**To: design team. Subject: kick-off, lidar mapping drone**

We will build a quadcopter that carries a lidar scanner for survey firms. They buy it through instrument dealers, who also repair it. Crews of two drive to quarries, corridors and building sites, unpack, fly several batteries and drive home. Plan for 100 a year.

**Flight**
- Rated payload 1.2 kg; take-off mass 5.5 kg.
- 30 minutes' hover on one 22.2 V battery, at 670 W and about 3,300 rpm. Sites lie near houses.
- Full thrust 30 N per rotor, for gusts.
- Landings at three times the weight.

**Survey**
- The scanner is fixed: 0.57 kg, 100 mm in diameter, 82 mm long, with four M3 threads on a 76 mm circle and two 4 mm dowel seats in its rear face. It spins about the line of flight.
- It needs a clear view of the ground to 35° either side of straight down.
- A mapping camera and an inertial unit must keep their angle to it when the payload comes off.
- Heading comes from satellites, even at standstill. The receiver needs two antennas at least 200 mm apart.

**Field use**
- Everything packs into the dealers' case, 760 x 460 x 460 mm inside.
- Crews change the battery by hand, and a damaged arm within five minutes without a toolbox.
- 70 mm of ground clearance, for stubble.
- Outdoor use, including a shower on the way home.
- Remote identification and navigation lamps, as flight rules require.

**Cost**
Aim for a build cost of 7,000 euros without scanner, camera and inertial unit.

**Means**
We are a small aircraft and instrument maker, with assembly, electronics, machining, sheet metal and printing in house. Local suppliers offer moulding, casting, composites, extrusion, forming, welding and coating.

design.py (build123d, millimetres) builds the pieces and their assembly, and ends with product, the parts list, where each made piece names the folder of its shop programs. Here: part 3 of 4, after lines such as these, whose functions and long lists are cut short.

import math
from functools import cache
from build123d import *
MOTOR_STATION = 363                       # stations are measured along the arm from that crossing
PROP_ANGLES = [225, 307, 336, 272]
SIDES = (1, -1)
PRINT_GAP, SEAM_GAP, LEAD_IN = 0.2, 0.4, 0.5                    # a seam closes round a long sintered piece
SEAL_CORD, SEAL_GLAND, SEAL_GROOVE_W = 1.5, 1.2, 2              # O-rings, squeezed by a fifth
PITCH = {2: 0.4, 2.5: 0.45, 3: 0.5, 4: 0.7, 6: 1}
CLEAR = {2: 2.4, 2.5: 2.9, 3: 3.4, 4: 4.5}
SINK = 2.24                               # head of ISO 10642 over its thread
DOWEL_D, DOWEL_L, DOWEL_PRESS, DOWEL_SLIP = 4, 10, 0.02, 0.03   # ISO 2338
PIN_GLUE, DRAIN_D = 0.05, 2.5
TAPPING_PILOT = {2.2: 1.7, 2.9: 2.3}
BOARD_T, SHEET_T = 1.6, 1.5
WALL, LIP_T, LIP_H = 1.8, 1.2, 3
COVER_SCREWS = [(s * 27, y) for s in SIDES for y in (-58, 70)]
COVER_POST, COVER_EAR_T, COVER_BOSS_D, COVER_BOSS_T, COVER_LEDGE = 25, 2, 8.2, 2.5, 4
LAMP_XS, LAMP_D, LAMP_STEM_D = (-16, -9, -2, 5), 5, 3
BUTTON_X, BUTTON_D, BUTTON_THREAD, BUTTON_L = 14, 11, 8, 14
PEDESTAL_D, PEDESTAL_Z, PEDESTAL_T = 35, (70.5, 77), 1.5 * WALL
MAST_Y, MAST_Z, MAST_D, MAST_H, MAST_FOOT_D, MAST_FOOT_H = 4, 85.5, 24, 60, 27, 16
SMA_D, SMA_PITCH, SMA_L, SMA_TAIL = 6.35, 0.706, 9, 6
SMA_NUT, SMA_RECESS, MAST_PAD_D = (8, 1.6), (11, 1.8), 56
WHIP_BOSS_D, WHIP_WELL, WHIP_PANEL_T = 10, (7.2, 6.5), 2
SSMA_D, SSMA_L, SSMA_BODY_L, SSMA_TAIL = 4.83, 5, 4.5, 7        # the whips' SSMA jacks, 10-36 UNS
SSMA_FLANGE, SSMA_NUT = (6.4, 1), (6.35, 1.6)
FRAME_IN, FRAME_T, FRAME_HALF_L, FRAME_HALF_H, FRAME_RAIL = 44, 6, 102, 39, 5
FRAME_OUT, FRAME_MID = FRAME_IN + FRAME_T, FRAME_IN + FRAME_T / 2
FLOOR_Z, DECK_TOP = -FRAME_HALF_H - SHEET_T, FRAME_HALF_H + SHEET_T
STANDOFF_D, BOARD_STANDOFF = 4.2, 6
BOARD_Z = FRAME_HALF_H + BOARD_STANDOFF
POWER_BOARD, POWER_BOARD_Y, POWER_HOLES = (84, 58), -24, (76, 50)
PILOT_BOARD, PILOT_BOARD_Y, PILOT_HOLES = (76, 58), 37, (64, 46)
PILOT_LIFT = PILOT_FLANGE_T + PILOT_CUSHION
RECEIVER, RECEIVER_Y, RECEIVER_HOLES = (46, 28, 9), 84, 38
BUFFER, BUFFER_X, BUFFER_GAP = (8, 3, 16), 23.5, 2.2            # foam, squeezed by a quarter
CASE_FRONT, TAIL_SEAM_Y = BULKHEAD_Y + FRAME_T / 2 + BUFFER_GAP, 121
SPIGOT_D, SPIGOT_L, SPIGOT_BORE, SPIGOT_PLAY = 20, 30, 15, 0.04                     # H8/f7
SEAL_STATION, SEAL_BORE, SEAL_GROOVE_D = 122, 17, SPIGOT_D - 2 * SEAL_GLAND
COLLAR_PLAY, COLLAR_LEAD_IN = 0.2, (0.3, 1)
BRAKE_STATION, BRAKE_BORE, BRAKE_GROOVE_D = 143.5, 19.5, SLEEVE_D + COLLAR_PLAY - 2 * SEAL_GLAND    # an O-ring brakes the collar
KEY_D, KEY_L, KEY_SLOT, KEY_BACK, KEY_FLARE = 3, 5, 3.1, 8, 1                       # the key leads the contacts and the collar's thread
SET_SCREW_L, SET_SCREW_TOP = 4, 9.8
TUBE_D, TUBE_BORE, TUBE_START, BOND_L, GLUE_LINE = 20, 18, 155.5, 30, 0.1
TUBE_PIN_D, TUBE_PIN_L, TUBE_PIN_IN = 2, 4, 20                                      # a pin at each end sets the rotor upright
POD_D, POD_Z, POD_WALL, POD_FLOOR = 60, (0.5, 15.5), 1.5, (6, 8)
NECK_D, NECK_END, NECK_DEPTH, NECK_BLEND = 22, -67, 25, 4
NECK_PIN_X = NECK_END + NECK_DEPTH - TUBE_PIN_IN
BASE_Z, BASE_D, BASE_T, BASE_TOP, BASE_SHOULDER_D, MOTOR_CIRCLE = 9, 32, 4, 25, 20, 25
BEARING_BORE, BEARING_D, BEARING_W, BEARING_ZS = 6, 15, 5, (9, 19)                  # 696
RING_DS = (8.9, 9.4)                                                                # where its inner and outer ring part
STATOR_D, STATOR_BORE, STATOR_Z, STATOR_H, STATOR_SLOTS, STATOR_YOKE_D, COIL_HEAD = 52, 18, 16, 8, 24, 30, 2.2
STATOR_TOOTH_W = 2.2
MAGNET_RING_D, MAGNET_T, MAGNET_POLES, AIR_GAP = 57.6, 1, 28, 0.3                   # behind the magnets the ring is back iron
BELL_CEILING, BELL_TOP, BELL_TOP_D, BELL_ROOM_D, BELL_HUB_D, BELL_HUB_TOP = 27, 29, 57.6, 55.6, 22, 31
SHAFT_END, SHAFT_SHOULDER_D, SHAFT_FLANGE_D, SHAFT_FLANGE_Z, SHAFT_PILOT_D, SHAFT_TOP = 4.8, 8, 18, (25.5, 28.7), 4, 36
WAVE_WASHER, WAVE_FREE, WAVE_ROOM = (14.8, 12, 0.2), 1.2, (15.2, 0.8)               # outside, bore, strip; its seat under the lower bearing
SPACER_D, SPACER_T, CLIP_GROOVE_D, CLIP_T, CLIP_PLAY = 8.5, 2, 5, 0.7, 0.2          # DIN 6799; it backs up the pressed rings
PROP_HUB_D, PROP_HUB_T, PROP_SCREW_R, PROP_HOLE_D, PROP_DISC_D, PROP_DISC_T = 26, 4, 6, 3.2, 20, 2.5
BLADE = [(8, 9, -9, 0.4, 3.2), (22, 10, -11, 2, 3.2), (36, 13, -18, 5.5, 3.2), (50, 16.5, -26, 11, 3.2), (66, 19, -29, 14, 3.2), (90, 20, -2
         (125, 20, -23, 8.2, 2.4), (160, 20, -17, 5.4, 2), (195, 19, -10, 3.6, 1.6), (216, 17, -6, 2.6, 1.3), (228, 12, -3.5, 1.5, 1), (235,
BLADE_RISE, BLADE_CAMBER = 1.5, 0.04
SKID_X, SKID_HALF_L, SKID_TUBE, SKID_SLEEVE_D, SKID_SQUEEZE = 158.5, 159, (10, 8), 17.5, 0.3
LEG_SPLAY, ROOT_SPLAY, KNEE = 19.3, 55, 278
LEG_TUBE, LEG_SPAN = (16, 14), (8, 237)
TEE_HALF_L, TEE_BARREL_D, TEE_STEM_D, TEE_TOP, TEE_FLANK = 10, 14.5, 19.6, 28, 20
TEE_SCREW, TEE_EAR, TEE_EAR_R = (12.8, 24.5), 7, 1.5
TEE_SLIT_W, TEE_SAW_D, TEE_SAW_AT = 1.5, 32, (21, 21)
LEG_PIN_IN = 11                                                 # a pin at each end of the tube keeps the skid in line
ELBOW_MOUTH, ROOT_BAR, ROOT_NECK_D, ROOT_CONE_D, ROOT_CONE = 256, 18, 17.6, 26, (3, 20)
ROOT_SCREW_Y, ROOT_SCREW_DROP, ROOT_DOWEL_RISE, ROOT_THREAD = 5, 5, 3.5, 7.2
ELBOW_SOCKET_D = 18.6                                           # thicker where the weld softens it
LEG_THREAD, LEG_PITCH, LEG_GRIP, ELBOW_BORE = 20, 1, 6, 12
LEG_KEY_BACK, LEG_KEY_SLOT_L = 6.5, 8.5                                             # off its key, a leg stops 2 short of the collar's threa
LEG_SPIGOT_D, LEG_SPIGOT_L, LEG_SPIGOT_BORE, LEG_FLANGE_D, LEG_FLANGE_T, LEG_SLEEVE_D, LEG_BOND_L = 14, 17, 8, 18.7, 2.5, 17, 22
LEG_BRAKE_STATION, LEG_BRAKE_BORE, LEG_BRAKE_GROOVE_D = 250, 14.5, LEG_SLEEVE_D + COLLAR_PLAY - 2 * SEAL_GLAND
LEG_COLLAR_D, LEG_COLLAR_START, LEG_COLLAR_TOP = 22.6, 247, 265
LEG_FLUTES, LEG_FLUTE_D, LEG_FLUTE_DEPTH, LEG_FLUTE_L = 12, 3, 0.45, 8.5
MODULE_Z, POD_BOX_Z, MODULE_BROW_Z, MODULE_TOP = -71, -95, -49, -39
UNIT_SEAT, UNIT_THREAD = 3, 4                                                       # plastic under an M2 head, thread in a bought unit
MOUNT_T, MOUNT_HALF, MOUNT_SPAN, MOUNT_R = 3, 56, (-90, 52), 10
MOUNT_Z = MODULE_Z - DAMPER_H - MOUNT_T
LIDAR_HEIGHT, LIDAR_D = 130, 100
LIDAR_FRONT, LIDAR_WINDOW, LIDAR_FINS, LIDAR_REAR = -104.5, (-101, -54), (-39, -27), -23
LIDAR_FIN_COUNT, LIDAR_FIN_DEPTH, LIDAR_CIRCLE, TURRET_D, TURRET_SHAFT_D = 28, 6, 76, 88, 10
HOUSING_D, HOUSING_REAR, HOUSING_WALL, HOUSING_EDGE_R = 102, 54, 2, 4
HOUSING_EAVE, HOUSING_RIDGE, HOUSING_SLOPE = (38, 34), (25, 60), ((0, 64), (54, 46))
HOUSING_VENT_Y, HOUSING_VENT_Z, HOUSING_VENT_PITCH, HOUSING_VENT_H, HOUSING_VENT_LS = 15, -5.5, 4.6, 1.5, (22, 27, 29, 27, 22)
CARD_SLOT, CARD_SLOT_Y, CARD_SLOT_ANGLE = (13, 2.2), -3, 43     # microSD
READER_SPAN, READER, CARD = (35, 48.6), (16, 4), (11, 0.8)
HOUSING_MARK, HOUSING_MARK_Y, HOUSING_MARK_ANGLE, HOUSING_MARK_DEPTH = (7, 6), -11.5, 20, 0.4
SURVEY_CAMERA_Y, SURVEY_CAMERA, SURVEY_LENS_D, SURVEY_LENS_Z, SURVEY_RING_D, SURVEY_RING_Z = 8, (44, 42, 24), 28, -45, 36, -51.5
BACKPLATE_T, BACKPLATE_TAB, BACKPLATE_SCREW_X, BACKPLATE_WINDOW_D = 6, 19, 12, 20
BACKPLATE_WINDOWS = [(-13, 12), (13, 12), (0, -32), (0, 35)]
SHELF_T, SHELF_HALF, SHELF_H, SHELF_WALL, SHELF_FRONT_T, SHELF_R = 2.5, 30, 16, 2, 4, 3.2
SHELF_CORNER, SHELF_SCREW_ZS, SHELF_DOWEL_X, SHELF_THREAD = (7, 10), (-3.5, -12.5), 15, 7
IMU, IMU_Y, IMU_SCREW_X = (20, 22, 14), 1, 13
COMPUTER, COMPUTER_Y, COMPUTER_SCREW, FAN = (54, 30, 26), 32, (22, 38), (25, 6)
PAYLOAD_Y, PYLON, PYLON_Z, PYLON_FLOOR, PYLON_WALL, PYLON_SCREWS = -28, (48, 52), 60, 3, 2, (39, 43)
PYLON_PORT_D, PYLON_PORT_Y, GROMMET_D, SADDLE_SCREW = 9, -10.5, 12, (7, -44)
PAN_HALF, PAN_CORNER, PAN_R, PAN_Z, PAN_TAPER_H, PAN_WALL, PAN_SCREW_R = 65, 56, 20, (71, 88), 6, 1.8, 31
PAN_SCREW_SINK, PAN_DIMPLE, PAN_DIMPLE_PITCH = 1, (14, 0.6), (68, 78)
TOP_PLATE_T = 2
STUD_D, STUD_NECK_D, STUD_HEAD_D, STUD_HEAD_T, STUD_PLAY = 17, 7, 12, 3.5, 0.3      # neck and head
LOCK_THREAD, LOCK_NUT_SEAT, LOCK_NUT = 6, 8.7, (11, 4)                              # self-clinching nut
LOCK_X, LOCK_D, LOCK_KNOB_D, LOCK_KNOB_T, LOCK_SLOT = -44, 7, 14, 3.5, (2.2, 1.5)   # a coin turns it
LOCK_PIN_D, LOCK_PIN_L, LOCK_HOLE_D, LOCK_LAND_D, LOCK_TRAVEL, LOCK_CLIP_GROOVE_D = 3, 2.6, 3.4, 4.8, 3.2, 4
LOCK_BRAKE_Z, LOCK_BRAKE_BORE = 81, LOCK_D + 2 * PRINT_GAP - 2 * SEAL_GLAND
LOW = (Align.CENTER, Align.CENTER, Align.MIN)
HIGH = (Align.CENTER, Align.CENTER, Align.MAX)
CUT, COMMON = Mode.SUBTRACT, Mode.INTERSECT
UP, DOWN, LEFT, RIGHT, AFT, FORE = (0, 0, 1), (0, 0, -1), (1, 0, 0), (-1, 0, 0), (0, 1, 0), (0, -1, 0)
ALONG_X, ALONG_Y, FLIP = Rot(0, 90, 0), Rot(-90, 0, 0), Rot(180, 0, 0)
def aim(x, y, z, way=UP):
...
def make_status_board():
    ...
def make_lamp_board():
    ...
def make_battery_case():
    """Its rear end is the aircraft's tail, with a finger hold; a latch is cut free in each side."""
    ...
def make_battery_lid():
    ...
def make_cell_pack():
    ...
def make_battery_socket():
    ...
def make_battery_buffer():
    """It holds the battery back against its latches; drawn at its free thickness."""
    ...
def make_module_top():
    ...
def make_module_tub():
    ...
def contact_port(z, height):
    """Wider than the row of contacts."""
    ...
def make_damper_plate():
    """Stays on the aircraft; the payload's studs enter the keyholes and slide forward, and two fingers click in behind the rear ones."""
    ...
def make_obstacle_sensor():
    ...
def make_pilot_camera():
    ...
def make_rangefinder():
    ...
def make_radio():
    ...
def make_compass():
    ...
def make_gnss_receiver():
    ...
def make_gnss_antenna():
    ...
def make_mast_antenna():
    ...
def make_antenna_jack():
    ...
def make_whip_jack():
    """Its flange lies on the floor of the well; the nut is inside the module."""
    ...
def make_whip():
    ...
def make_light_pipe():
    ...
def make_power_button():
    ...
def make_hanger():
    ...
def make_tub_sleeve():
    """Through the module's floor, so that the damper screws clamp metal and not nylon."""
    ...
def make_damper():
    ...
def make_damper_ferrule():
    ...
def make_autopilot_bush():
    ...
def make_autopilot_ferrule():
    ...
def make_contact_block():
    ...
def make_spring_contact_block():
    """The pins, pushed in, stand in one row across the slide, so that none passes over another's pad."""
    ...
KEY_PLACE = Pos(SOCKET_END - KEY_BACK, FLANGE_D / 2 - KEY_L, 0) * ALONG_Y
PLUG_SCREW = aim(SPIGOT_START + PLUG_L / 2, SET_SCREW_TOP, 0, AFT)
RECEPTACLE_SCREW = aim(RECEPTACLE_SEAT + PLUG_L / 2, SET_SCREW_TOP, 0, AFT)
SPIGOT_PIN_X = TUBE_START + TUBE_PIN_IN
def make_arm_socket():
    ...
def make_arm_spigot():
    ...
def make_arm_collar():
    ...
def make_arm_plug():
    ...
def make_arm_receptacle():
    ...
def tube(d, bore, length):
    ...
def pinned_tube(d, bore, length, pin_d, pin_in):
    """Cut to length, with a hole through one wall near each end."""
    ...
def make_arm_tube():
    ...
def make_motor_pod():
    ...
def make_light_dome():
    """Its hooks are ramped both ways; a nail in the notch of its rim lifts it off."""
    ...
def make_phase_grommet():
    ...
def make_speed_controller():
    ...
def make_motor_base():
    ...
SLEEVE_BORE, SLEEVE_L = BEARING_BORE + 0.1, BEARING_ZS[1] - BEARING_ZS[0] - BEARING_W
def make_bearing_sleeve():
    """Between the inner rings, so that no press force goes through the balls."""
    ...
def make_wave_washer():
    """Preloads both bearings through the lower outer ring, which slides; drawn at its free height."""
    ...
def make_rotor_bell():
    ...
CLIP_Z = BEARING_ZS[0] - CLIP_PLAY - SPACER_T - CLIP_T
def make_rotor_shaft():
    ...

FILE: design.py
@cache
def make_stator_core():
    with BuildPart() as p:
        with BuildSketch(Plane.XY.offset(STATOR_Z)):
            Circle(STATOR_D / 2)
            Circle(STATOR_D / 2 - 1.5, mode=CUT)
            with PolarLocations(STATOR_D / 2, STATOR_SLOTS, 180 / STATOR_SLOTS):
                Rectangle(4, 1.4, mode=CUT)
            with PolarLocations(STATOR_YOKE_D / 2 - 1, STATOR_SLOTS):
                Rectangle((STATOR_D - STATOR_YOKE_D) / 2, STATOR_TOOTH_W, align=(Align.MIN, Align.CENTER))
            Circle(STATOR_YOKE_D / 2)
            Circle(STATOR_BORE / 2, mode=CUT)
        extrude(amount=STATOR_H)
    return p.part


@cache
def make_stator_winding():
    inner, outer = STATOR_YOKE_D / 2 + 0.3, STATOR_D / 2 - 1.9
    with BuildPart() as coil:
        loft([rounded((w, STATOR_H + 2 * COIL_HEAD - 0.6), 1.2, Plane.YZ.offset(x), (0, STATOR_Z + STATOR_H / 2)) for x, w in ((inner, 3.6), (outer, 5.8))], ruled=True)
        block((inner, outer), (-STATOR_TOOTH_W / 2, STATOR_TOOTH_W / 2), (STATOR_Z, STATOR_Z + STATOR_H), CUT)
    with BuildPart() as p:
        turned([(19, STATOR_Z - COIL_HEAD), (23.5, STATOR_Z - COIL_HEAD), (23.5, STATOR_Z - 1), (19, STATOR_Z - 1)])
        with PolarLocations(0, STATOR_SLOTS):
            add(coil.part)
    return p.part


@cache
def make_magnet_ring():
    inner = STATOR_D / 2 + AIR_GAP
    with BuildPart() as p:
        with BuildSketch(Plane.XY.offset(STATOR_Z)):
            Circle(MAGNET_RING_D / 2)
            Circle(inner, mode=CUT)
            with PolarLocations(inner, MAGNET_POLES):
                Rectangle(2 * MAGNET_T, 1, mode=CUT)
        extrude(amount=STATOR_H)
    return p.part


def make_hub_disc():
    with BuildPart() as p:
        Cylinder(PROP_DISC_D / 2, PROP_DISC_T, align=LOW)
        holes([(0, 0)], SHAFT_PILOT_D + 0.3, 0, PROP_DISC_T)
        holes(PROP_HOLES, CLEAR[3], 0, PROP_DISC_T)
    return p.part


def blade_section(r, lead, trail, drop, thick, hand):
    """A cambered aerofoil across the blade at radius r."""
    grown, chord = min(r / 50, 1) ** 2, lead - trail

    def point(t, side):
        half = thick * 1.3 * math.sqrt(t) * (1 - t) + 0.2 * t
        return Vector(r, hand * (lead - chord * t), grown * (BLADE_RISE + 4 * BLADE_CAMBER * chord * t * (1 - t)) - drop * t + side * half)

    steps = (1, 0.75, 0.5, 0.25, 0.08)
    points = [*(point(t, 1) for t in steps), point(0, 0), *(point(t, -1) for t in reversed(steps))]
    return Wire([Edge.make_spline(points, parameters=list(range(len(points)))), Edge.make_line(points[-1], points[0])])


@cache
def propeller(hand):
    """hand 1 lifts when it turns anticlockwise, seen from above."""
    blade = Solid.make_loft([blade_section(*row, hand) for row in BLADE])
    with BuildPart() as p:
        Cylinder(PROP_HUB_D / 2, PROP_HUB_T, align=LOW)
        with Locations((0, 0, PROP_HUB_T / 2)), PolarLocations(0, 2):
            add(blade)
        holes([(0, 0)], SHAFT_PILOT_D + 0.1, 0, PROP_HUB_T)
        holes(PROP_HOLES, PROP_HOLE_D, 0, PROP_HUB_T)
    return p.part


def make_anticlockwise_propeller():
    return propeller(1)


def make_clockwise_propeller():
    return propeller(-1)


# ================================================================ legs; each piece lies along z, at its stations
ROOT_TAPS = [ROOT.inverse() * screw * Pos(0, 0, -FRAME_T) for screw in FRAME_LEG_SCREWS]
ROOT_FACE = ROOT.inverse() * Pos(FRAME_OUT, 0, ROOT_FOOT_Z)
ROOT_DOWELS = [ROOT.inverse() * place for place in LEG_DOWELS]
ROOT_PROFILE = [(ROOT_NECK_D / 2, -ROOT_CONE[0]), (ROOT_NECK_D / 2, ROOT_CONE[0]), (ROOT_CONE_D / 2, ROOT_CONE[1]), (ROOT_CONE_D / 2, ROOT_L + 7)]
LEG_KEY_PLACE = Pos(LEG_FLANGE_D / 2 - KEY_L, 0, ELBOW_MOUTH + LEG_KEY_BACK) * ALONG_X
LEG_SPIGOT_PIN = aim(-LEG_TUBE[0] / 2, 0, LEG_SPAN[1] - LEG_PIN_IN, RIGHT)
TEE_PIN = aim(-TEE_STEM_D / 2, 0, LEG_SPAN[0] + LEG_PIN_IN, RIGHT)


@cache
def make_leg_root():
    """Square at the frame, and turned down to the round of the knee. Its dowels take the twist of a landing."""
    with BuildPart() as p:
        turned([(0, ROOT_PROFILE[0][1]), *ROOT_PROFILE, (0, ROOT_PROFILE[-1][1])])
        Box(ROOT_BAR, ROOT_BAR, 4 * ROOT_L, mode=COMMON)
        with Locations(Rot(0, MITRE, 0)):
            Box(60, 60, 30, align=HIGH, mode=CUT)
        with Locations(ROOT_FACE):
            Box(30, 60, 60, align=(Align.MAX, Align.CENTER, Align.CENTER), mode=CUT)
        tapped(ROOT_TAPS, 4, 0, ROOT_THREAD)
        holes(ROOT_DOWELS, DOWEL_D - DOWEL_PRESS, 0, -DOWEL_L / 2 - 0.5)
    return p.part


def leg_socket_profiles():
    r, top = LEG_THREAD / 2, KNEE + ELBOW_SOCKET_D / 2 * math.tan(math.radians(MITRE))
    outside = [(r - 0.7, ELBOW_MOUTH), (r, ELBOW_MOUTH + 0.7), (r, ELBOW_MOUTH + LEG_GRIP), (ELBOW_SOCKET_D / 2, ELBOW_MOUTH + LEG_GRIP), (ELBOW_SOCKET_D / 2, top + 0.1)]
    seat, floor = LEG_SPIGOT_D / 2, ELBOW_MOUTH + LEG_SPIGOT_L + 0.7
    bore = [(seat + LEAD_IN, ELBOW_MOUTH), (seat, ELBOW_MOUTH + LEAD_IN), (seat, floor), (ELBOW_BORE / 2, floor + 0.6), (ELBOW_BORE / 2, top + 0.1)]
    return outside, bore


@cache
def make_leg_socket():
    outside, bore = leg_socket_profiles()
    with BuildPart() as p:
        turned([*outside, *reversed(bore)])
        with Locations(Pos(0, 0, KNEE) * Rot(0, -MITRE, 0)):
            Box(60, 60, 30, align=LOW, mode=CUT)
        block((0, LEG_THREAD), (-KEY_SLOT / 2, KEY_SLOT / 2), (ELBOW_MOUTH, ELBOW_MOUTH + LEG_KEY_SLOT_L), CUT)
    return p.part


def leg_spigot_profile():
    """From the top."""
    r, stub, top, end = (LEG_SPIGOT_D - SPIGOT_PLAY) / 2, LEG_TUBE[1] / 2 - GLUE_LINE, ELBOW_MOUTH + LEG_SPIGOT_L, LEG_SPAN[1] - LEG_BOND_L
    return [(r - LEAD_IN, top), (r, top - 1), (r, ELBOW_MOUTH), (LEG_FLANGE_D / 2, ELBOW_MOUTH), (LEG_FLANGE_D / 2, ELBOW_MOUTH - LEG_FLANGE_T), (LEG_SLEEVE_D / 2, ELBOW_MOUTH - LEG_FLANGE_T),
            (LEG_SLEEVE_D / 2, LEG_SPAN[1]), (stub, LEG_SPAN[1]), (stub, end + LEAD_IN), (stub - LEAD_IN, end)]


@cache
def make_leg_spigot():
    profile = leg_spigot_profile()
    with BuildPart() as p:
        turned([*profile, (LEG_SPIGOT_BORE / 2, profile[-1][1]), (LEG_SPIGOT_BORE / 2, profile[0][1])])
        seal_groove(LEG_BRAKE_GROOVE_D, LEG_BRAKE_STATION)
        holes([LEG_KEY_PLACE], KEY_D - DOWEL_PRESS, -1, KEY_L)
        holes([LEG_SPIGOT_PIN], KEY_D + PIN_GLUE, 0, -KEY_L)
    return p.part


def leg_collar_profiles():
    r, top, lip = LEG_COLLAR_D / 2, LEG_COLLAR_TOP, ELBOW_MOUTH - LEG_FLANGE_T
    outside = [(r - 0.3, top), (r, top - 0.3), (r, LEG_COLLAR_START + 0.8), (r - 0.8, LEG_COLLAR_START)]
    free, neck, thread = LEG_THREAD / 2 + 0.1, (LEG_SLEEVE_D + COLLAR_PLAY) / 2, ELBOW_MOUTH + LEG_GRIP
    bore = [(free, top), (free, thread), (LEG_THREAD / 2, thread), (LEG_THREAD / 2, ELBOW_MOUTH), (free, ELBOW_MOUTH), (free, lip),
            (neck + COLLAR_LEAD_IN[0], lip), (neck, lip - COLLAR_LEAD_IN[1]), (neck, LEG_COLLAR_START)]
    return outside, bore


@cache
def make_leg_collar():
    outside, bore = leg_collar_profiles()
    with BuildPart() as p:
        turned([*outside, *reversed(bore)])
        with Locations((0, 0, LEG_COLLAR_TOP)), PolarLocations((LEG_COLLAR_D + LEG_FLUTE_D) / 2 - LEG_FLUTE_DEPTH, LEG_FLUTES):
            Cylinder(LEG_FLUTE_D / 2, LEG_FLUTE_L, align=HIGH, mode=CUT)
    return p.part


TEE_BORE = [(LEG_TUBE[0] / 2 + LEAD_IN, TEE_TOP), (LEG_TUBE[0] / 2 + 0.03, TEE_TOP - LEAD_IN), (LEG_TUBE[0] / 2 + 0.03, LEG_SPAN[0])]

def tee_nose():
    """Round about the skid, with flanks that run out into the stem."""
    x, z = polar(TEE_BARREL_D / 2, -TEE_FLANK)
    with BuildPart() as p:
        with BuildSketch(Plane.XZ):
            Circle(TEE_BARREL_D / 2)
            Polygon(*mirrored([(x, z), (x + (TEE_TOP - z) * math.tan(math.radians(TEE_FLANK)), TEE_TOP)]), align=None)
        extrude(amount=TEE_TOP, both=True)
    return p.part


@cache
def tee_blank():
    """The tee's outside: a round stem with an ear."""
    ear = TEE_EAR / 2
    with BuildPart() as p:
        posts([(0, 0)], TEE_STEM_D, -TEE_BARREL_D, TEE_TOP)
        with BuildSketch(Plane.XY.offset(TEE_TOP)) as plan:
            Circle(TEE_STEM_D / 2)
            Rectangle(TEE_EAR, TEE_SCREW[0] + ear, align=(Align.CENTER, Align.MIN))
            fillet([v for v in plan.vertices() if 0 < v.Y < TEE_SCREW[0] and abs(abs(v.X) - ear) < 0.01], TEE_EAR_R)
        extrude(amount=-TEE_EAR)
        fillet(p.faces().sort_by(Axis.Y)[-1].edges().filter_by(Axis.X), ear - 0.5)
        add(tee_nose(), mode=COMMON)
    return p.part


@cache
def make_skid_tee():
    with BuildPart() as p:
        add(tee_blank())
        turned([(0, TEE_TOP), *TEE_BORE, (0, LEG_SPAN[0])], mode=CUT)
        holes([ALONG_Y], SKID_TUBE[0] + 2 * GLUE_LINE, -TEE_HALF_L, TEE_HALF_L)
        holes([TEE_CLAMP], CLEAR[2.5], 0, -TEE_EAR)
        holes([TEE_PIN], KEY_D + PIN_GLUE, 0, -KEY_L)
        with BuildSketch(Plane.YZ), Locations((TEE_SAW_AT[0], TEE_SAW_AT[1] + TEE_TOP / 2)):
            SlotCenterToCenter(TEE_TOP, TEE_SAW_D, rotation=90)
        extrude(amount=TEE_SLIT_W / 2, both=True, mode=CUT)
    return p.part


def make_leg_tube():
    return pinned_tube(*LEG_TUBE, LEG_SPAN[1] - LEG_SPAN[0], KEY_D, LEG_PIN_IN)


def make_skid_tube():
    return tube(*SKID_TUBE, 2 * SKID_HALF_L - 8)


SKID_SLEEVE_L = SKID_HALF_L - TEE_HALF_L


def make_skid_sleeve():
    return tube(SKID_SLEEVE_D, SKID_TUBE[0] - SKID_SQUEEZE, SKID_SLEEVE_L)


# ================================================================ payload
def pan_plan(inset, z):
    """A square with bulging sides and round corners."""
    with BuildSketch(Plane.XY.offset(z).shift_origin((0, PAYLOAD_Y, z))) as plan:
        with BuildLine():
            for k in range(4):
                ThreePointArc(polar(PAN_CORNER * math.sqrt(2), 90 * k - 45), polar(PAN_HALF, 90 * k), polar(PAN_CORNER * math.sqrt(2), 90 * k + 45))
        make_face()
        fillet(plan.vertices(), PAN_R)
        if inset:
            offset(amount=-inset)
    return plan.sketch.face()


@cache
def make_payload_pan():
    low, top = PAN_Z
    knee, seat, well = low + PAN_TAPER_H, top - TOP_PLATE_T, low + LOCK_KNOB_T + 0.5
    with BuildPart() as p:
        loft([pan_plan(3, low), pan_plan(0, knee)], ruled=True)
        extrude(pan_plan(0, knee), top - knee, dir=UP)
        fillet(p.faces().sort_by(Axis.Z)[-1].edges(), 2.5)
        extrude(pan_plan(4.6, low + PAN_WALL), 8, dir=UP, mode=CUT)
        extrude(pan_plan(PAN_WALL, knee + 0.5), seat - knee - 2.5, dir=UP, mode=CUT)
        extrude(pan_plan(5.5, knee), top - knee, dir=UP, mode=CUT)
        extrude(pan_plan(3.5 - PRINT_GAP, seat), TOP_PLATE_T, dir=UP, mode=CUT)
        posts(PAN_SCREWS, 7, 0, -PAN_GRIP)
        posts(PAN_SCREWS, 9, 0, -PAN_WALL)
        posts([(LOCK_X, PAYLOAD_Y)], LOCK_D + 4, low + 1, seat)
        posts([(LOCK_X, PAYLOAD_Y)], LOCK_KNOB_D + 5, low + 1, well + 2.5)
        holes([(LOCK_X, PAYLOAD_Y)], LOCK_KNOB_D + 1, low, well)
        holes(PAN_SCREWS, 6.2, PAN_SCREW_SINK, 0)
        holes(PAN_SCREWS, CLEAR[3], 0, -PAN_GRIP)
        holes(corners(PAN_DIMPLE_PITCH, 0, PAYLOAD_Y), PAN_DIMPLE[0], low, low + PAN_DIMPLE[1])
        holes([(LOCK_X, PAYLOAD_Y)], LOCK_D + 2 * PRINT_GAP, low, top)
        with Locations((LOCK_X, PAYLOAD_Y, well)):
            Cone(LOCK_D / 2 + PRINT_GAP + LEAD_IN, LOCK_D / 2 + PRINT_GAP, 2 * LEAD_IN, align=LOW, mode=CUT)
        extrude(rounded([v + 2 * PRINT_GAP for v in PYLON], 3, Plane.XY.offset(low), (0, PAYLOAD_Y)), top - low, mode=CUT)
    return p.part


@cache
def make_payload_plate():
    seat = PAN_Z[1] - TOP_PLATE_T
    with BuildPart() as p:
        extrude(pan_plan(3.5, seat), TOP_PLATE_T, dir=UP)
        holes(TOP_PLATE_SCREWS, CLEAR[3], 0, -TOP_PLATE_T)
        holes(PAN_SCREWS, 3, -PAN_GRIP, -PAN_GRIP - TOP_PLATE_T)
        holes(STUDS, CLEAR[4], seat, PAN_Z[1])
        holes(PAD_CONTACT_SCREWS, CLEAR[2], 0, -TOP_PLATE_T)
        contact_port(seat, TOP_PLATE_T)
        holes([(LOCK_X, PAYLOAD_Y)], LOCK_NUT_SEAT, seat, PAN_Z[1])
    return p.part


def stud_profile():
    """From the head, which rests on the damper plate."""
    foot = MOUNT_UNDER - PAN_Z[1] - STUD_PLAY
    head = foot + STUD_PLAY + MOUNT_T
    return [(STUD_HEAD_D / 2 - 1.5, head + STUD_HEAD_T), (STUD_HEAD_D / 2, head + STUD_HEAD_T - 1.5), (STUD_HEAD_D / 2, head), (STUD_NECK_D / 2, head), (STUD_NECK_D / 2, foot),
            (STUD_D / 2 - LEAD_IN, foot), (STUD_D / 2, foot - LEAD_IN), (STUD_D / 2, 0)]


STUD_THREAD = 7.2


@cache
def make_payload_stud():
    profile = stud_profile()
    with BuildPart() as p:
        turned([(0, profile[0][1]), *profile, (0, 0)])
        tapped([FLIP], 4, 0, STUD_THREAD)
    return p.part


LOCK_CLIP_Z = PAN_Z[1] + LOCK_NUT[1] + LOCK_TRAVEL
LOCK_SHOULDER = PAN_Z[1] - TOP_PLATE_T - 1.5
LOCK_THREAD_Z = (LOCK_SHOULDER + 1.5 * PITCH[LOCK_THREAD], LOCK_CLIP_Z - 0.05)


def lock_profile():
    """From the tip. The pin enters the damper plate, and the land behind it jacks the studs' heads down on that plate; the clip keeps the screw in the payload."""
    pin, land, groove, r, core = LOCK_PIN_D / 2, LOCK_LAND_D / 2, LOCK_CLIP_GROOVE_D / 2, LOCK_THREAD / 2, LOCK_THREAD / 2 - 0.7
    tip, knob, clip, (low, high) = MOUNT_UNDER + LOCK_PIN_L, PAN_Z[0] + LOCK_KNOB_T, LOCK_CLIP_Z + CLIP_T, LOCK_THREAD_Z
    return [(pin - LEAD_IN, tip), (pin, tip - LEAD_IN), (pin, MOUNT_UNDER), (land, MOUNT_UNDER), (land, clip), (groove, clip), (groove, high), (land, high), (r, high - r + land),
            (r, low), (core, low), (core, LOCK_SHOULDER), (LOCK_D / 2, LOCK_SHOULDER), (LOCK_D / 2, knob), (LOCK_KNOB_D / 2, knob), (LOCK_KNOB_D / 2, knob - LOCK_KNOB_T)]


@cache
def make_payload_lock_screw():
    profile = lock_profile()
    with BuildPart() as p:
        turned([(0, profile[0][1]), *profile, (0, profile[-1][1])])
        seal_groove(LOCK_BRAKE_BORE, LOCK_BRAKE_Z)
        with Locations((0, 0, profile[-1][1])):
            Box(LOCK_KNOB_D + 1, *LOCK_SLOT, align=LOW, mode=CUT)
    return p.part


def pylon_room():
    with BuildSketch(Plane.XY.offset(PYLON_Z + PYLON_FLOOR).shift_origin((0, PAYLOAD_Y, PYLON_Z + PYLON_FLOOR))) as room:
        Rectangle(PYLON[0] - 2 * PYLON_WALL, PYLON_SCREWS[1] - 8)
        Rectangle(PYLON_SCREWS[0] - 8, PYLON[1] - 2 * PYLON_WALL)
        fillet([v for v in room.vertices() if abs(v.X) > PYLON_SCREWS[0] / 2 or abs(v.Y) > PYLON_SCREWS[1] / 2], 4.5)
    return room.sketch


@cache
def make_payload_pylon():
    height = PAN_Z[1] - TOP_PLATE_T - PYLON_Z
    with BuildPart() as p:
        extrude(rounded(PYLON, 3, Plane.XY.offset(PYLON_Z), (0, PAYLOAD_Y)), height)
        extrude(pylon_room(), height, dir=UP, mode=CUT)
        tapped(TOP_PLATE_SCREWS, 3, TOP_PLATE_T, 7)
        holes([*BACKPLATE_SCREWS, *SADDLE_SCREWS], CLEAR[3], 0, -PYLON_FLOOR)
        holes([(0, PYLON_PORT_Y)], PYLON_PORT_D, PYLON_Z, PYLON_Z + PYLON_FLOOR)
    return p.part


@cache
def make_lidar_backplate():
    """The scanner is dowelled to its front, and the shelf with camera and inertial unit to its back."""
    with BuildPart() as p:
        with BuildSketch(Plane.XZ.offset(-BACKPLATE_REAR)) as face:
            Circle(HOUSING_D / 2 - HOUSING_WALL - 0.5)
            Rectangle(2 * BACKPLATE_TAB, PYLON_Z, align=(Align.CENTER, Align.MIN))
            fillet([v for v in face.vertices() if abs(abs(v.X) - BACKPLATE_TAB) < 0.01 and v.Y < PYLON_Z - 1], 5)
            with Locations(*BACKPLATE_WINDOWS):
                Circle(BACKPLATE_WINDOW_D / 2, mode=CUT)
        extrude(amount=BACKPLATE_T)
        holes(LIDAR_SCREWS, CLEAR[3], 0, -BACKPLATE_T)
        countersunk(SHELF_SCREWS, 3, BACKPLATE_T)
        holes([*LIDAR_DOWELS, *SHELF_DOWELS], DOWEL_D - DOWEL_PRESS, 0, -BACKPLATE_T)
        tapped(BACKPLATE_SCREWS, 3, PYLON_FLOOR, 8)
    return p.part


@cache
def make_sensor_shelf():
    """A box, open below, so that camera and inertial unit keep their angle to the scanner."""
    front, rear, (corner_w, corner_l) = BACKPLATE_REAR, SHELF_REAR, SHELF_CORNER
    with BuildPart() as p:
        block((-SHELF_HALF, SHELF_HALF), (front, rear), (-SHELF_H, 0))
        with BuildSketch(Plane.XY.offset(-SHELF_H)) as room:
            with Locations((0, (front + rear) / 2)):
                Rectangle(2 * (SHELF_HALF - SHELF_WALL), rear - front - 2 * corner_l)
            with Locations((0, front + SHELF_FRONT_T)):
                Rectangle(2 * (SHELF_HALF - corner_w), rear - front - SHELF_FRONT_T - SHELF_WALL, align=(Align.CENTER, Align.MIN))
            fillet([v for v in room.vertices() if abs(v.X) > SHELF_HALF - corner_w + 1 or not front + corner_l - 1 < v.Y < rear - corner_l + 1], SHELF_R)
        extrude(amount=SHELF_H - SHELF_T, mode=CUT)
        tapped(SHELF_SCREWS, 3, BACKPLATE_T, SHELF_THREAD)
        tapped(HOUSING_SCREWS, 3, HOUSING_WALL, SHELF_THREAD)
        holes(SHELF_DOWELS, DOWEL_D + DOWEL_SLIP, 0, SHELF_FRONT_T)
        holes([*CAMERA_DOWELS, *IMU_DOWELS], KEY_D - DOWEL_PRESS, 0, -SHELF_T)
        holes([*SURVEY_CAMERA_SCREWS, *COMPUTER_SCREWS], CLEAR[3], 0, -SHELF_T)
        holes(IMU_SCREWS, 2, -4, -4 - SHELF_T)
    return p.part


def housing_section(inset, y):
    """Round below, with straight eaves up to the pylon."""
    with BuildSketch(Plane.XZ.offset(-y)) as section:
        Circle(HOUSING_D / 2 - inset)
        eave, ridge = Vector(HOUSING_EAVE), Vector(HOUSING_RIDGE)
        Polygon(*mirrored(inset_line([tuple(eave + (ridge - eave) * t)[:2] for t in (-0.5, 1.5)], inset)), align=None)
        fillet([v for v in section.vertices() if 0 < v.Y < HOUSING_RIDGE[1]], 12 + inset)
    return section.sketch


@cache
def make_payload_housing():
    (y0, z0), (y1, z1) = HOUSING_SLOPE
    pylon_rear = PAYLOAD_Y + PYLON[1] / 2 + PRINT_GAP
    with BuildPart() as room:
        extrude(housing_section(HOUSING_WALL, LIDAR_REAR), SHELF_REAR - LIDAR_REAR, dir=AFT)
        sideways([(LIDAR_REAR, PYLON_Z - HOUSING_WALL), (y0 + 10, PYLON_Z - HOUSING_WALL), (y1, z1 - HOUSING_WALL - 0.2), (y1, 90), (LIDAR_REAR, 90)], mode=CUT)
    with BuildPart() as p:
        extrude(housing_section(0, LIDAR_REAR + PRINT_GAP), HOUSING_REAR - LIDAR_REAR - PRINT_GAP, dir=AFT)
        sideways([(LIDAR_REAR, PYLON_Z - 0.1), (pylon_rear, PYLON_Z - 0.1), (pylon_rear, z0), (y0, z0), (y1, z1), (y1, 90), (LIDAR_REAR, 90)], mode=CUT)
        fillet([e for e in p.faces().sort_by(Axis.Y)[-1].edges() if e.bounding_box().min.Z < z1 - 0.1], HOUSING_EDGE_R)
        posts([(0, SURVEY_CAMERA_Y)], SURVEY_RING_D, SURVEY_RING_Z, -40)
        add(room.part, mode=CUT)
        holes([(0, SURVEY_CAMERA_Y)], SURVEY_LENS_D + 2, SURVEY_RING_Z, -40)
        block((-BACKPLATE_TAB - 0.4, BACKPLATE_TAB + 0.4), (LIDAR_REAR, BACKPLATE_REAR + 0.3), (40, 70), CUT)
        block((-GROMMET_D / 2 - 0.5, GROMMET_D / 2 + 0.5), (LIDAR_REAR, PYLON_PORT_Y + GROMMET_D / 2 + 0.5), (40, 70), CUT)
        with BuildSketch(Plane.YZ):
            for k, length in enumerate(HOUSING_VENT_LS):
                with Locations((HOUSING_VENT_Y, HOUSING_VENT_Z + (k - 2) * HOUSING_VENT_PITCH)):
                    SlotOverall(length, HOUSING_VENT_H)
        extrude(amount=HOUSING_D, both=True, mode=CUT)
        with Locations(CARD_PLACE):
            half, under = READER[0] / 2 + PRINT_GAP, -READER[1] / 2
            block((READER_SPAN[0] + 3, HOUSING_D / 2 - 1), (-half - LIP_T, half + LIP_T), (under - LIP_T, 0))
            block(READER_SPAN, (-half, half), (under, 0), CUT)
        with BuildSketch(Plane(CARD_PLACE * ALONG_X)):
            SlotOverall(*CARD_SLOT, rotation=90)
        extrude(amount=HOUSING_D, mode=CUT)
        for flank in FLANKS:
            with Locations(*(Pos(0, HOUSING_MARK_Y, 0) * flank * Rot(0, s * HOUSING_MARK_ANGLE, 0) * Pos(HOUSING_D / 2, 0, 0) for s in SIDES)):
                Box(2 * HOUSING_MARK_DEPTH, *HOUSING_MARK, mode=CUT)
        holes(HOUSING_SCREWS, CLEAR[3], 0, -HOUSING_WALL)
    return p.part


def make_card_reader():
    """With its card, whose end lies in the housing's slot."""
    with BuildPart() as p, Locations(CARD_PLACE):
        for span, (width, height) in ((READER_SPAN, READER), ((READER_SPAN[0], HOUSING_D / 2 - 0.5), CARD)):
            block(span, (-width / 2, width / 2), (-height / 2, height / 2))
    return p.part


@cache
def make_payload_saddle():
    """Fills the room between pylon and scanner."""
    front = PAYLOAD_Y - PYLON[1] / 2 - 1
    with BuildPart() as p:
        sections = [(front, [(HOUSING_RIDGE[0] - 4, 44), (HOUSING_RIDGE[0], PYLON_Z - 4), (HOUSING_RIDGE[0], PYLON_Z)]),
                    (LIDAR_REAR - PRINT_GAP, [(HOUSING_EAVE[0] - 6, HOUSING_EAVE[1]), (HOUSING_EAVE[0] - 1, HOUSING_EAVE[1] + 2), (HOUSING_RIDGE[0], PYLON_Z)])]
        loft([outline(mirrored(half), Plane.XZ.offset(-y)) for y, half in sections], ruled=True)
        holes([ALONG_Y], LIDAR_D + 1, front - 1, 0)
        holes(SADDLE_SCREWS, TAPPING_PILOT[2.9], 0, -10.5)
    return p.part


@cache
def make_lidar_body():
    """Finned base, centre column and cap of the scanner."""
    r, shaft = LIDAR_D / 2, TURRET_SHAFT_D / 2
    with BuildPart() as p:
        turned([(0, LIDAR_FRONT), (r - 1, LIDAR_FRONT), (r, LIDAR_FRONT + 1), (r, LIDAR_WINDOW[0]), (shaft, LIDAR_WINDOW[0]), (shaft, LIDAR_WINDOW[1] + 8), (r - 4, LIDAR_WINDOW[1] + 8),
                (r - 4, LIDAR_WINDOW[1]), (r - 1, LIDAR_WINDOW[1]), (r - 1, LIDAR_WINDOW[1] + 3), (r, LIDAR_WINDOW[1] + 3), (r, LIDAR_REAR), (0, LIDAR_REAR)], Axis.Y)
        with Locations(Pos(0, sum(LIDAR_FINS) / 2, 0) * ALONG_Y), PolarLocations(r, LIDAR_FIN_COUNT, 180 / LIDAR_FIN_COUNT):
            Box(2 * LIDAR_FIN_DEPTH, 7.5, LIDAR_FINS[1] - LIDAR_FINS[0], mode=CUT)
        holes(LIDAR_SCREWS, 3, -BACKPLATE_T, -BACKPLATE_T - 6)
        dowel_seats(LIDAR_DOWELS, DOWEL_D, DOWEL_L - BACKPLATE_T + 1)
    return p.part


def make_lidar_window():
    with BuildPart() as p:
        turned([(LIDAR_D / 2 - 2.5, LIDAR_WINDOW[0]), (LIDAR_D / 2 - 0.3, LIDAR_WINDOW[0]), (LIDAR_D / 2 - 0.3, LIDAR_WINDOW[1]), (LIDAR_D / 2 - 2.5, LIDAR_WINDOW[1])], Axis.Y)
    return p.part


@cache
def make_lidar_turret():
    """Motor hub, optics block, and the lenses of emitter and receiver."""
    middle = sum(LIDAR_WINDOW) / 2
    with BuildPart() as p:
        posts([ALONG_Y], TURRET_D, LIDAR_WINDOW[0] + 2, LIDAR_WINDOW[1] - 1)
        for s in SIDES:
            block((-60, 60), (LIDAR_WINDOW[0], LIDAR_WINDOW[1] - 5), (s * 33, s * 60), CUT)
            holes([aim(s * 13.5, middle - 1, -33, DOWN)], 25, 0, -6)
        posts([ALONG_Y], 40, LIDAR_WINDOW[1] - 2, LIDAR_WINDOW[1] + 7.9)
        posts([ALONG_Y], 18, LIDAR_WINDOW[0] + 0.1, middle)
        holes([ALONG_Y], TURRET_SHAFT_D + 0.06, LIDAR_FRONT, LIDAR_REAR)
    return p.part


def make_survey_camera():
    with BuildPart() as p:
        extrude(rounded(SURVEY_CAMERA[:2], 3, Plane.XY.offset(-SHELF_T - 1), (0, SURVEY_CAMERA_Y + 1)), -SURVEY_CAMERA[2])
        for s in SIDES:
            block((s * 15.5, s * SURVEY_CAMERA[0] / 2), (SURVEY_CAMERA_Y - 14, SURVEY_CAMERA_Y + 18), (-SHELF_T - 1, -SHELF_T))
        posts([(0, SURVEY_CAMERA_Y)], SURVEY_LENS_D, SURVEY_LENS_Z, -SURVEY_CAMERA[2])
        holes([(0, SURVEY_CAMERA_Y)], SURVEY_LENS_D - 6, SURVEY_LENS_Z, SURVEY_LENS_Z + 2)
        holes(SURVEY_CAMERA_SCREWS, 3, -SHELF_T, -SHELF_T - 6)
        dowel_seats(CAMERA_DOWELS, KEY_D, KEY_L - SHELF_T + 1)
    return p.part


def make_inertial_unit():
    with BuildPart() as p:
        extrude(rounded(IMU[:2], 1.5, Plane.XY, (0, IMU_Y)), IMU[2])
        extrude(rounded((2 * IMU_SCREW_X + 5, 8), 2, Plane.XY, (0, IMU_Y)), 4)
        holes(IMU_SCREWS, CLEAR[2], 0, -4)
        dowel_seats(IMU_DOWELS, KEY_D, KEY_L - SHELF_T + 1)
    return p.part


def make_payload_computer():
    with BuildPart() as p:
        extrude(rounded(COMPUTER[:2], 2, Plane.XY, (0, COMPUTER_Y)), COMPUTER[2])
        with Locations((0, COMPUTER_Y, COMPUTER[2])), GridLocations(1, 4, 1, 5):
            Box(COMPUTER[0], 2.8, 18, align=HIGH, mode=CUT)
        holes(COMPUTER_SCREWS, 3, -SHELF_T, -SHELF_T - 6)
        holes(FAN_SCREWS, 2, -FAN[1], -FAN[1] - UNIT_THREAD - 1)
    return p.part


def make_payload_fan():
    with BuildPart() as p:
        extrude(rounded((FAN[0], FAN[0]), 2, Plane(FAN_PLACE)), FAN[1])
        holes([FAN_PLACE], FAN[0] - 2, 0.8, FAN[1])
        posts([FAN_PLACE], 12, 0, FAN[1] - 0.5)
        with Locations(FAN_PLACE * Pos(0, 0, FAN[1] / 2 + 0.3)), PolarLocations(8, 7), Locations(Rot(35, 0, 0)):
            Box(5.5, 4.5, 0.6)
        holes(FAN_SCREWS, CLEAR[2], 0, -FAN[1])
    return p.part


# ================================================================ standard parts
def shank(d, length, start=0):
    turned([(0, -start), (d / 2, -start), (d / 2, 0.12 * d - length), (0.38 * d, -length), (0, -length)])


def hex_socket(across, top, depth):
    with BuildSketch(Plane.XY.offset(top)) as key:
        RegularPolygon(across / 2, 6, major_radius=False)
    extrude(key.sketch, -depth, mode=CUT)


@cache
def cap_screw(d, length):
    head, key = {2: (3.8, 1.5), 2.5: (4.5, 2), 3: (5.5, 2.5), 4: (7, 3)}[d]
    with BuildPart() as p:
        turned([(0, 0), (head / 2, 0), (head / 2, 0.9 * d), (head / 2 - 0.08 * d, d), (0, d)])
        shank(d, length)
        hex_socket(key, d, 0.55 * d)
    return p.part


@cache
def button_screw(length):
    with BuildPart() as p:
        with BuildSketch(Plane.XZ):
            with BuildLine():
                Polyline((1.3, 1.65), (0, 1.65), (0, 0), (2.85, 0), (2.85, 0.25))
                RadiusArc((2.85, 0.25), (1.3, 1.65), -2.8)
            make_face()
        revolve()
        shank(3, length)
        hex_socket(2, 1.65, 1)
    return p.part


@cache
def sunk_screw(d, length):
    cone = (SINK - 1) * d / 2
    with BuildPart() as p:
        Cone(d / 2, SINK * d / 2, cone, align=HIGH)
        shank(d, length, cone)
        hex_socket({3: 2, 4: 2.5}[d], 0, 0.44 * d)
    return p.part


@cache
def make_set_screw():
    with BuildPart() as p:
        shank(3, SET_SCREW_L)
        hex_socket(1.5, 0, 1.5)
    return p.part


@cache
def tapping_screw(d, length):
    head, high = {2.2: (4.2, 1.83), 2.9: (5.5, 2.41)}[d]
    with BuildPart() as p:
        turned([(0, high), (head / 3, high), (head / 2, 0.55 * high), (head / 2, 0), (d / 2, 0), (d / 2, 0.8 * d - length), (0.1 * d, -length), (0, -length)])
        with Locations((0, 0, high)), PolarLocations(0, 2, angular_range=180):
            Box(0.5 * head, 0.12 * head, 0.55 * high, align=HIGH, mode=CUT)
    return p.part


def nut(d, across, high):
    with BuildPart() as p:
        with BuildSketch():
            RegularPolygon(across / 2, 6, major_radius=False)
            Circle(d / 2, mode=CUT)
        extrude(amount=high)
    return p.part


def make_lock_nut():
    r, seat, (outside, high) = LOCK_THREAD / 2, LOCK_NUT_SEAT / 2, LOCK_NUT
    with BuildPart() as p:
        turned([(r, -0.9), (seat, -0.9), (seat, 0), (outside / 2, 0), (outside / 2, high), (r, high)])
    return p.part


def make_grommet():
    r, waist = GROMMET_D / 2, PYLON_PORT_D / 2
    with BuildPart() as p:
        turned([(3, -1.5), (r - 1, -1.5), (r, 0), (waist, 0), (waist, PYLON_FLOOR), (r, PYLON_FLOOR), (r - 1, PYLON_FLOOR + 1.5), (3, PYLON_FLOOR + 1.5)])
    return p.part


@cache
def dowel(d, length):
    with BuildPart() as p:
        Cylinder(d / 2, length, align=LOW)
        chamfer(p.edges().filter_by(GeomType.CIRCLE), d / 10)
    return p.part


def o_ring(bore):
    with BuildPart() as p:
        Torus((bore + SEAL_CORD) / 2, SEAL_CORD / 2)
    return p.part


def e_clip(groove, outside):
    with BuildPart() as p:
        with BuildSketch():
            Circle(outside / 2)
            Circle(groove / 2, mode=CUT)
            Rectangle(outside, 0.82 * groove, align=(Align.MIN, Align.CENTER), mode=CUT)
        extrude(amount=CLIP_T)
    return p.part


# ================================================================ assembly
if __name__ == "__main__":
    arms, couplings, flanks = ([BODY * place for place in places] for places in (ARMS, COUPLINGS, FLANKS))
    pods = [arm * Pos(MOTOR_STATION, 0, 0) for arm in arms]
    rotors = [Pos(pod.position) * Rot(0, 0, angle) for pod, angle in zip(pods, PROP_ANGLES)]
    legs = [flank * LEG for flank in flanks]
    skids = [Pos(leg.position) * ALONG_Y for leg in legs]
    tube_place, hub = Pos(TUBE_START, 0, 0) * ALONG_X, Pos(0, 0, BELL_HUB_TOP)
    jacks, wells = [*ANTENNAS, (0, MAST_Y, MAST_Z)], [whip * Pos(0, 0, -WHIP_WELL[1]) for whip in WHIPS]
    key_pin, dowel_pin, tube_pin = dowel(KEY_D, KEY_L), dowel(DOWEL_D, DOWEL_L), dowel(TUBE_PIN_D, TUBE_PIN_L)
    pilot_z, pilot_screw_z = BOARD_Z + PILOT_LIFT, BOARD_Z + 2 * PILOT_LIFT + BOARD_T

    def copies(piece, frames, places=(Pos(),)):
        return [frame * (place if isinstance(place, Location) else Pos(*place)) * piece for frame in frames for place in places]

    def at_heights(points, z):
        return [(x, y, z) for x, y in points]

    def sunk(places, depth):
        return [place * Pos(0, 0, -depth) for place in places]

    def facing(points, low, high):
        """A ferrule from above at each point, then one from below."""
        return [*(aim(x, y, high) for x, y in points), *(aim(x, y, low, DOWN) for x, y in points)]

    assembly = Compound(children=[
        BODY * Pos(0, 0, FLOOR_Z) * make_floor_plate(),  # Floor plate-1
        *copies(make_side_frame(), flanks),  # Side frame
        BODY * make_bulkhead(),  # Bulkhead-1
        BODY * Pos(0, 0, FRAME_HALF_H) * make_deck(),  # Deck-1
        BODY * Pos(0, 0, FRAME_HALF_H) * make_deck_grommet(),  # Deck grommet-1
        *copies(make_arm_socket(), couplings),  # Arm socket
        *copies(make_arm_receptacle(), couplings),  # Arm receptacle
        *copies(make_set_screw(), couplings, [RECEPTACLE_SCREW]),  # Receptacle screw, thread lock
        *copies(sunk_screw(3, 12), flanks, FRAME_ARM_SCREWS),  # Socket screw, thread lock
        *copies(make_leg_root(), flanks, [ROOT]),  # Leg root
        *copies(make_leg_socket(), legs),  # Leg socket
        *copies(dowel_pin, flanks, sunk(LEG_DOWELS, DOWEL_L / 2)),  # Leg dowel
        *copies(sunk_screw(4, 12), flanks, FRAME_LEG_SCREWS),  # Leg screw, thread lock
        *copies(button_screw(6), [BODY], FLOOR_SCREWS),  # Floor screw, thread lock
        *copies(button_screw(6), [BODY], DECK_SCREWS),  # Deck screw, thread lock
        *copies(button_screw(12), [BODY], BULKHEAD_SCREWS),  # Bulkhead screw, thread lock
        BODY * make_battery_socket(),  # Battery socket-1
        *copies(button_screw(8), [BODY], POWER_SCREWS),  # Battery socket screw, thread lock
        *copies(make_battery_buffer(), [BODY], [(s * BUFFER_X, CASE_FRONT - BUFFER_GAP, 0) for s in SIDES]),  # Battery buffer
        *copies(tube(STANDOFF_D, 3, BOARD_STANDOFF), [BODY], at_heights(BOARD_POINTS, FRAME_HALF_H)),  # Board standoff
        *copies(tube(STANDOFF_D, 3, COVER_POST), [BODY], at_heights(COVER_SCREWS, FRAME_HALF_H)),  # Roof standoff
        BODY * Pos(0, POWER_BOARD_Y, BOARD_Z) * make_power_board(),  # Power board-1
        BODY * Pos(0, PILOT_BOARD_Y, pilot_z) * make_autopilot_board(),  # Autopilot board-1
        *copies(make_autopilot_bush(), [BODY], at_heights(PILOT_POINTS, pilot_z)),  # Autopilot bush
        *copies(make_autopilot_ferrule(), [BODY], facing(PILOT_POINTS, BOARD_Z, pilot_screw_z)),  # Autopilot ferrule
        *copies(button_screw(12), [BODY], at_heights(PILOT_POINTS, pilot_screw_z)),  # Autopilot screw, thread lock
        BODY * Pos(0, RECEIVER_Y, BOARD_Z) * make_gnss_receiver(),  # GNSS receiver-1
        *copies(button_screw(6), [BODY], at_heights(RIGID_POINTS, BOARD_Z + BOARD_T)),  # Board screw, thread lock
        BODY * make_lower_hull(),  # Lower hull-1
        BODY * make_upper_hull(),  # Upper hull-1
        BODY * make_nose_hood(),  # Nose hood-1
        BODY * make_roof_cover(),  # Roof cover-1
        BODY * make_roof_gasket(),  # Roof gasket-1
        *copies(button_screw(10), [BODY], REAR_HULL_SCREWS),  # Rear hull screw, thread lock
        *copies(button_screw(12), [BODY], FRONT_HULL_SCREWS),  # Front hull screw, thread lock
        *copies(button_screw(10), [BODY], ROOF_SCREWS),  # Roof screw, thread lock
        *copies(tapping_screw(2.9, 9.5), [BODY], HOOD_SCREWS),  # Hood screw

        BODY * STATUS_PLACE * make_status_board(),  # Status board-1
        *copies(tapping_screw(2.2, 6.5), [BODY], STATUS_SCREWS),  # Status board screw
        *copies(make_light_pipe(), [BODY * PANEL], [(x, 0, 0) for x in LAMP_XS]),  # Light pipe
        BODY * PANEL * Pos(BUTTON_X, 0, 0) * make_power_button(),  # Power button-1
        BODY * PANEL * Pos(BUTTON_X, 0, -WALL - 2) * nut(BUTTON_THREAD, 10, 2),  # Button nut-1
        *copies(make_antenna_jack(), [BODY * Pos(0, 0, -PEDESTAL_T)], jacks),  # Antenna jack
        *copies(nut(SMA_D, *SMA_NUT), [BODY], jacks),  # Antenna nut
        *copies(make_gnss_antenna(), [BODY], ANTENNAS),  # GNSS antenna
        BODY * Pos(0, MAST_Y, MAST_Z) * make_mast_antenna(),  # Mast antenna-1
        BODY * make_battery_case(),  # Battery case-1
        BODY * make_battery_lid(),  # Battery lid-1
        BODY * make_cell_pack(),  # Battery pack-1
        *copies(tapping_screw(2.2, 6.5), [BODY], LID_SCREWS),  # Battery lid screw
        *copies(make_hanger(), [BODY], at_heights(HANGERS, FLOOR_Z)),  # Hanger
        BODY * make_module_top(),  # Module top-1
        BODY * make_module_tub(),  # Module tub-1
        *copies(make_tub_sleeve(), [BODY], at_heights(HANGERS, MODULE_Z)),  # Tub sleeve
        *copies(tapping_screw(2.9, 9.5), [BODY], MODULE_SCREWS),  # Module screw
        BODY * make_obstacle_sensor(),  # Obstacle sensor-1
        BODY * make_pilot_camera(),  # Pilot camera-1
        BODY * make_rangefinder(),  # Rangefinder-1
        BODY * make_radio(),  # Radio-1
        BODY * make_compass(),  # Compass-1
        *copies(cap_screw(2, 6), [BODY], [*SENSOR_SCREWS, *CAMERA_SCREWS, *RANGER_SCREWS, *RADIO_SCREWS]),  # Sensor screw, nylon patch
        *copies(make_whip_jack(), [BODY], wells),  # Whip jack
        *copies(nut(SSMA_D, *SSMA_NUT), [BODY], sunk(wells, WHIP_PANEL_T + SSMA_NUT[1])),  # Whip nut
        *copies(make_whip(), [BODY], WHIPS),  # Whip antenna
        *copies(make_damper(), [BODY], at_heights(HANGERS, MOUNT_Z)),  # Damper
        *copies(make_damper_ferrule(), [BODY], facing(HANGERS, MOUNT_SCREWS[0].position.Z, MODULE_Z)),  # Damper ferrule
        BODY * Pos(0, 0, MOUNT_Z) * make_damper_plate(),  # Damper plate-1
        *copies(button_screw(25), [BODY], MOUNT_SCREWS),  # Damper screw, thread lock
        BODY * Pos(0, PAYLOAD_Y, MOUNT_Z) * FLIP * make_spring_contact_block(),  # Spring contact block-1
        *copies(cap_screw(2, 6), [BODY], SPRING_CONTACT_SCREWS),  # Spring contact screw, thread lock
        *copies(make_arm_spigot(), couplings),  # Arm spigot
        *copies(key_pin, couplings, [KEY_PLACE]),  # Arm key pin
        *copies(o_ring(SEAL_BORE), couplings, [Pos(SEAL_STATION, 0, 0) * ALONG_X]),  # Arm seal
        *copies(o_ring(BRAKE_BORE), couplings, [Pos(BRAKE_STATION, 0, 0) * ALONG_X]),  # Arm collar O-ring
        *copies(make_arm_plug(), couplings),  # Arm plug
        *copies(make_set_screw(), couplings, [PLUG_SCREW]),  # Plug screw, thread lock
        *copies(make_arm_collar(), arms),  # Arm collar
        *copies(make_arm_tube(), arms[:2], [tube_place]),  # Front arm tube
        *copies(make_arm_tube(), arms[2:], [tube_place]),  # Rear arm tube
        *copies(tube_pin, arms, [(SPIGOT_PIN_X, 0, TUBE_D / 2 - TUBE_PIN_L), (MOTOR_STATION + NECK_PIN_X, 0, NECK_D / 2 - TUBE_PIN_L)]),  # Arm tube pin
        *copies(make_motor_pod(), pods),  # Motor pod
        *copies(make_phase_grommet(), pods, [(*PHASE_HOLE, POD_FLOOR[0])]),  # Phase grommet
        *copies(cap_screw(2.5, 8), pods, CLAMP_SCREWS),  # Clamp screw, thread lock
        *copies(make_motor_base(), pods),  # Motor base
        *copies(sunk_screw(3, 8), pods, MOTOR_SCREWS),  # Motor screw, thread lock
        *copies(make_stator_core(), pods),  # Motor stator
        *copies(make_stator_winding(), pods),  # Motor winding
        *copies(tube(BEARING_D, RING_DS[1], BEARING_W), pods, [(0, 0, z) for z in BEARING_ZS]),  # Bearing outer ring
        *copies(tube(RING_DS[0], BEARING_BORE, BEARING_W), rotors, [(0, 0, z) for z in BEARING_ZS]),  # Bearing inner ring
        *copies(make_bearing_sleeve(), rotors, [(0, 0, BEARING_ZS[0] + BEARING_W)]),  # Bearing sleeve
        *copies(make_wave_washer(), pods, [(0, 0, BASE_Z - WAVE_FREE)]),  # Wave washer
        *copies(make_rotor_bell(), rotors),  # Rotor bell
        *copies(make_magnet_ring(), rotors),  # Motor magnet ring
        *copies(make_rotor_shaft(), rotors),  # Rotor shaft
        *copies(tube(SPACER_D, SLEEVE_BORE, SPACER_T), rotors, [(0, 0, CLIP_Z + CLIP_T)]),  # Shaft spacer
        *copies(e_clip(CLIP_GROOVE_D, 11), rotors, [(0, 0, CLIP_Z)]),  # Shaft clip
        *copies(make_anticlockwise_propeller(), rotors[0::2], [hub]),  # Anticlockwise propeller
        *copies(make_clockwise_propeller(), rotors[1::2], [hub]),  # Clockwise propeller
        *copies(make_hub_disc(), rotors, [hub * Pos(0, 0, PROP_HUB_T)]),  # Hub disc
        *copies(cap_screw(3, 12), rotors, PROP_SCREWS),  # Hub screw, thread lock
        *copies(make_speed_controller(), pods),  # Speed controller
        *copies(make_lamp_board(), pods, [(0, 0, POD_Z[0] - BOARD_T)]),  # Lamp board
        *copies(cap_screw(2.5, 8), pods, LAMP_SCREWS),  # Lamp board screw, thread lock
        *copies(make_light_dome(), pods),  # Light dome
        *copies(make_leg_spigot(), legs),  # Leg spigot
        *copies(key_pin, legs, [LEG_KEY_PLACE]),  # Leg key pin
        *copies(o_ring(LEG_BRAKE_BORE), legs, [(0, 0, LEG_BRAKE_STATION)]),  # Leg collar O-ring
        *copies(make_leg_collar(), legs),  # Leg collar
        *copies(make_leg_tube(), legs, [(0, 0, LEG_SPAN[0])]),  # Leg tube
        *copies(make_skid_tee(), legs),  # Skid tee
        *copies(key_pin, legs, sunk([LEG_SPIGOT_PIN, TEE_PIN], KEY_L)),  # Leg tube pin
        *copies(cap_screw(2.5, 10), legs, [TEE_CLAMP]),  # Tee screw, thread lock
        *copies(nut(2.5, 5, 2), legs, [TEE_CLAMP * Pos(0, 0, -TEE_EAR - 2)]),  # Tee nut
        *copies(make_skid_tube(), skids, [(0, 0, 4 - SKID_HALF_L)]),  # Skid tube
        *copies(make_skid_sleeve(), skids, [(0, 0, -SKID_HALF_L), (0, 0, TEE_HALF_L)]),  # Skid sleeve
        PAYLOAD * make_payload_plate(),  # Payload plate-1
        PAYLOAD * Pos(LOCK_X, PAYLOAD_Y, PAN_Z[1]) * make_lock_nut(),  # Lock nut-1
        *copies(make_payload_stud(), [PAYLOAD], at_heights(STUDS, PAN_Z[1])),  # Payload stud
        *copies(cap_screw(4, 8), [PAYLOAD], STUD_SCREWS),  # Stud screw, thread lock
        PAYLOAD * Pos(0, PAYLOAD_Y, PAN_Z[1]) * make_contact_block(),  # Pad contact block-1
        *copies(cap_screw(2, 6), [PAYLOAD], PAD_CONTACT_SCREWS),  # Pad contact screw, thread lock
        PAYLOAD * make_payload_pan(),  # Payload pan-1
        *copies(button_screw(16), [PAYLOAD], PAN_SCREWS),  # Pan screw, thread lock
        PAYLOAD * make_payload_pylon(),  # Payload pylon-1
        PAYLOAD * Pos(0, PYLON_PORT_Y, PYLON_Z) * make_grommet(),  # Grommet-1
        *copies(button_screw(8), [PAYLOAD], TOP_PLATE_SCREWS),  # Pylon screw, thread lock
        PAYLOAD * make_payload_saddle(),  # Payload saddle-1
        *copies(tapping_screw(2.9, 9.5), [PAYLOAD], SADDLE_SCREWS),  # Saddle screw
        PAYLOAD * make_lidar_backplate(),  # Lidar backplate-1
        *copies(cap_screw(3, 10), [PAYLOAD], BACKPLATE_SCREWS),  # Backplate screw, thread lock
        *copies(dowel_pin, [PAYLOAD], sunk([*LIDAR_DOWELS, *SHELF_DOWELS], BACKPLATE_T)),  # Backplate dowel
        PAYLOAD * make_lidar_body(),  # Lidar body-1
        PAYLOAD * make_lidar_window(),  # Lidar window-1
        PAYLOAD * make_lidar_turret(),  # Lidar turret-1
        *copies(cap_screw(3, 10), [PAYLOAD], LIDAR_SCREWS),  # Lidar screw, thread lock
        PAYLOAD * make_sensor_shelf(),  # Sensor shelf-1
        *copies(sunk_screw(3, 12), [PAYLOAD], SHELF_SCREWS),  # Shelf screw, thread lock
        *copies(key_pin, [PAYLOAD], sunk([*CAMERA_DOWELS, *IMU_DOWELS], SHELF_T)),  # Shelf dowel
        PAYLOAD * make_survey_camera(),  # Survey camera-1
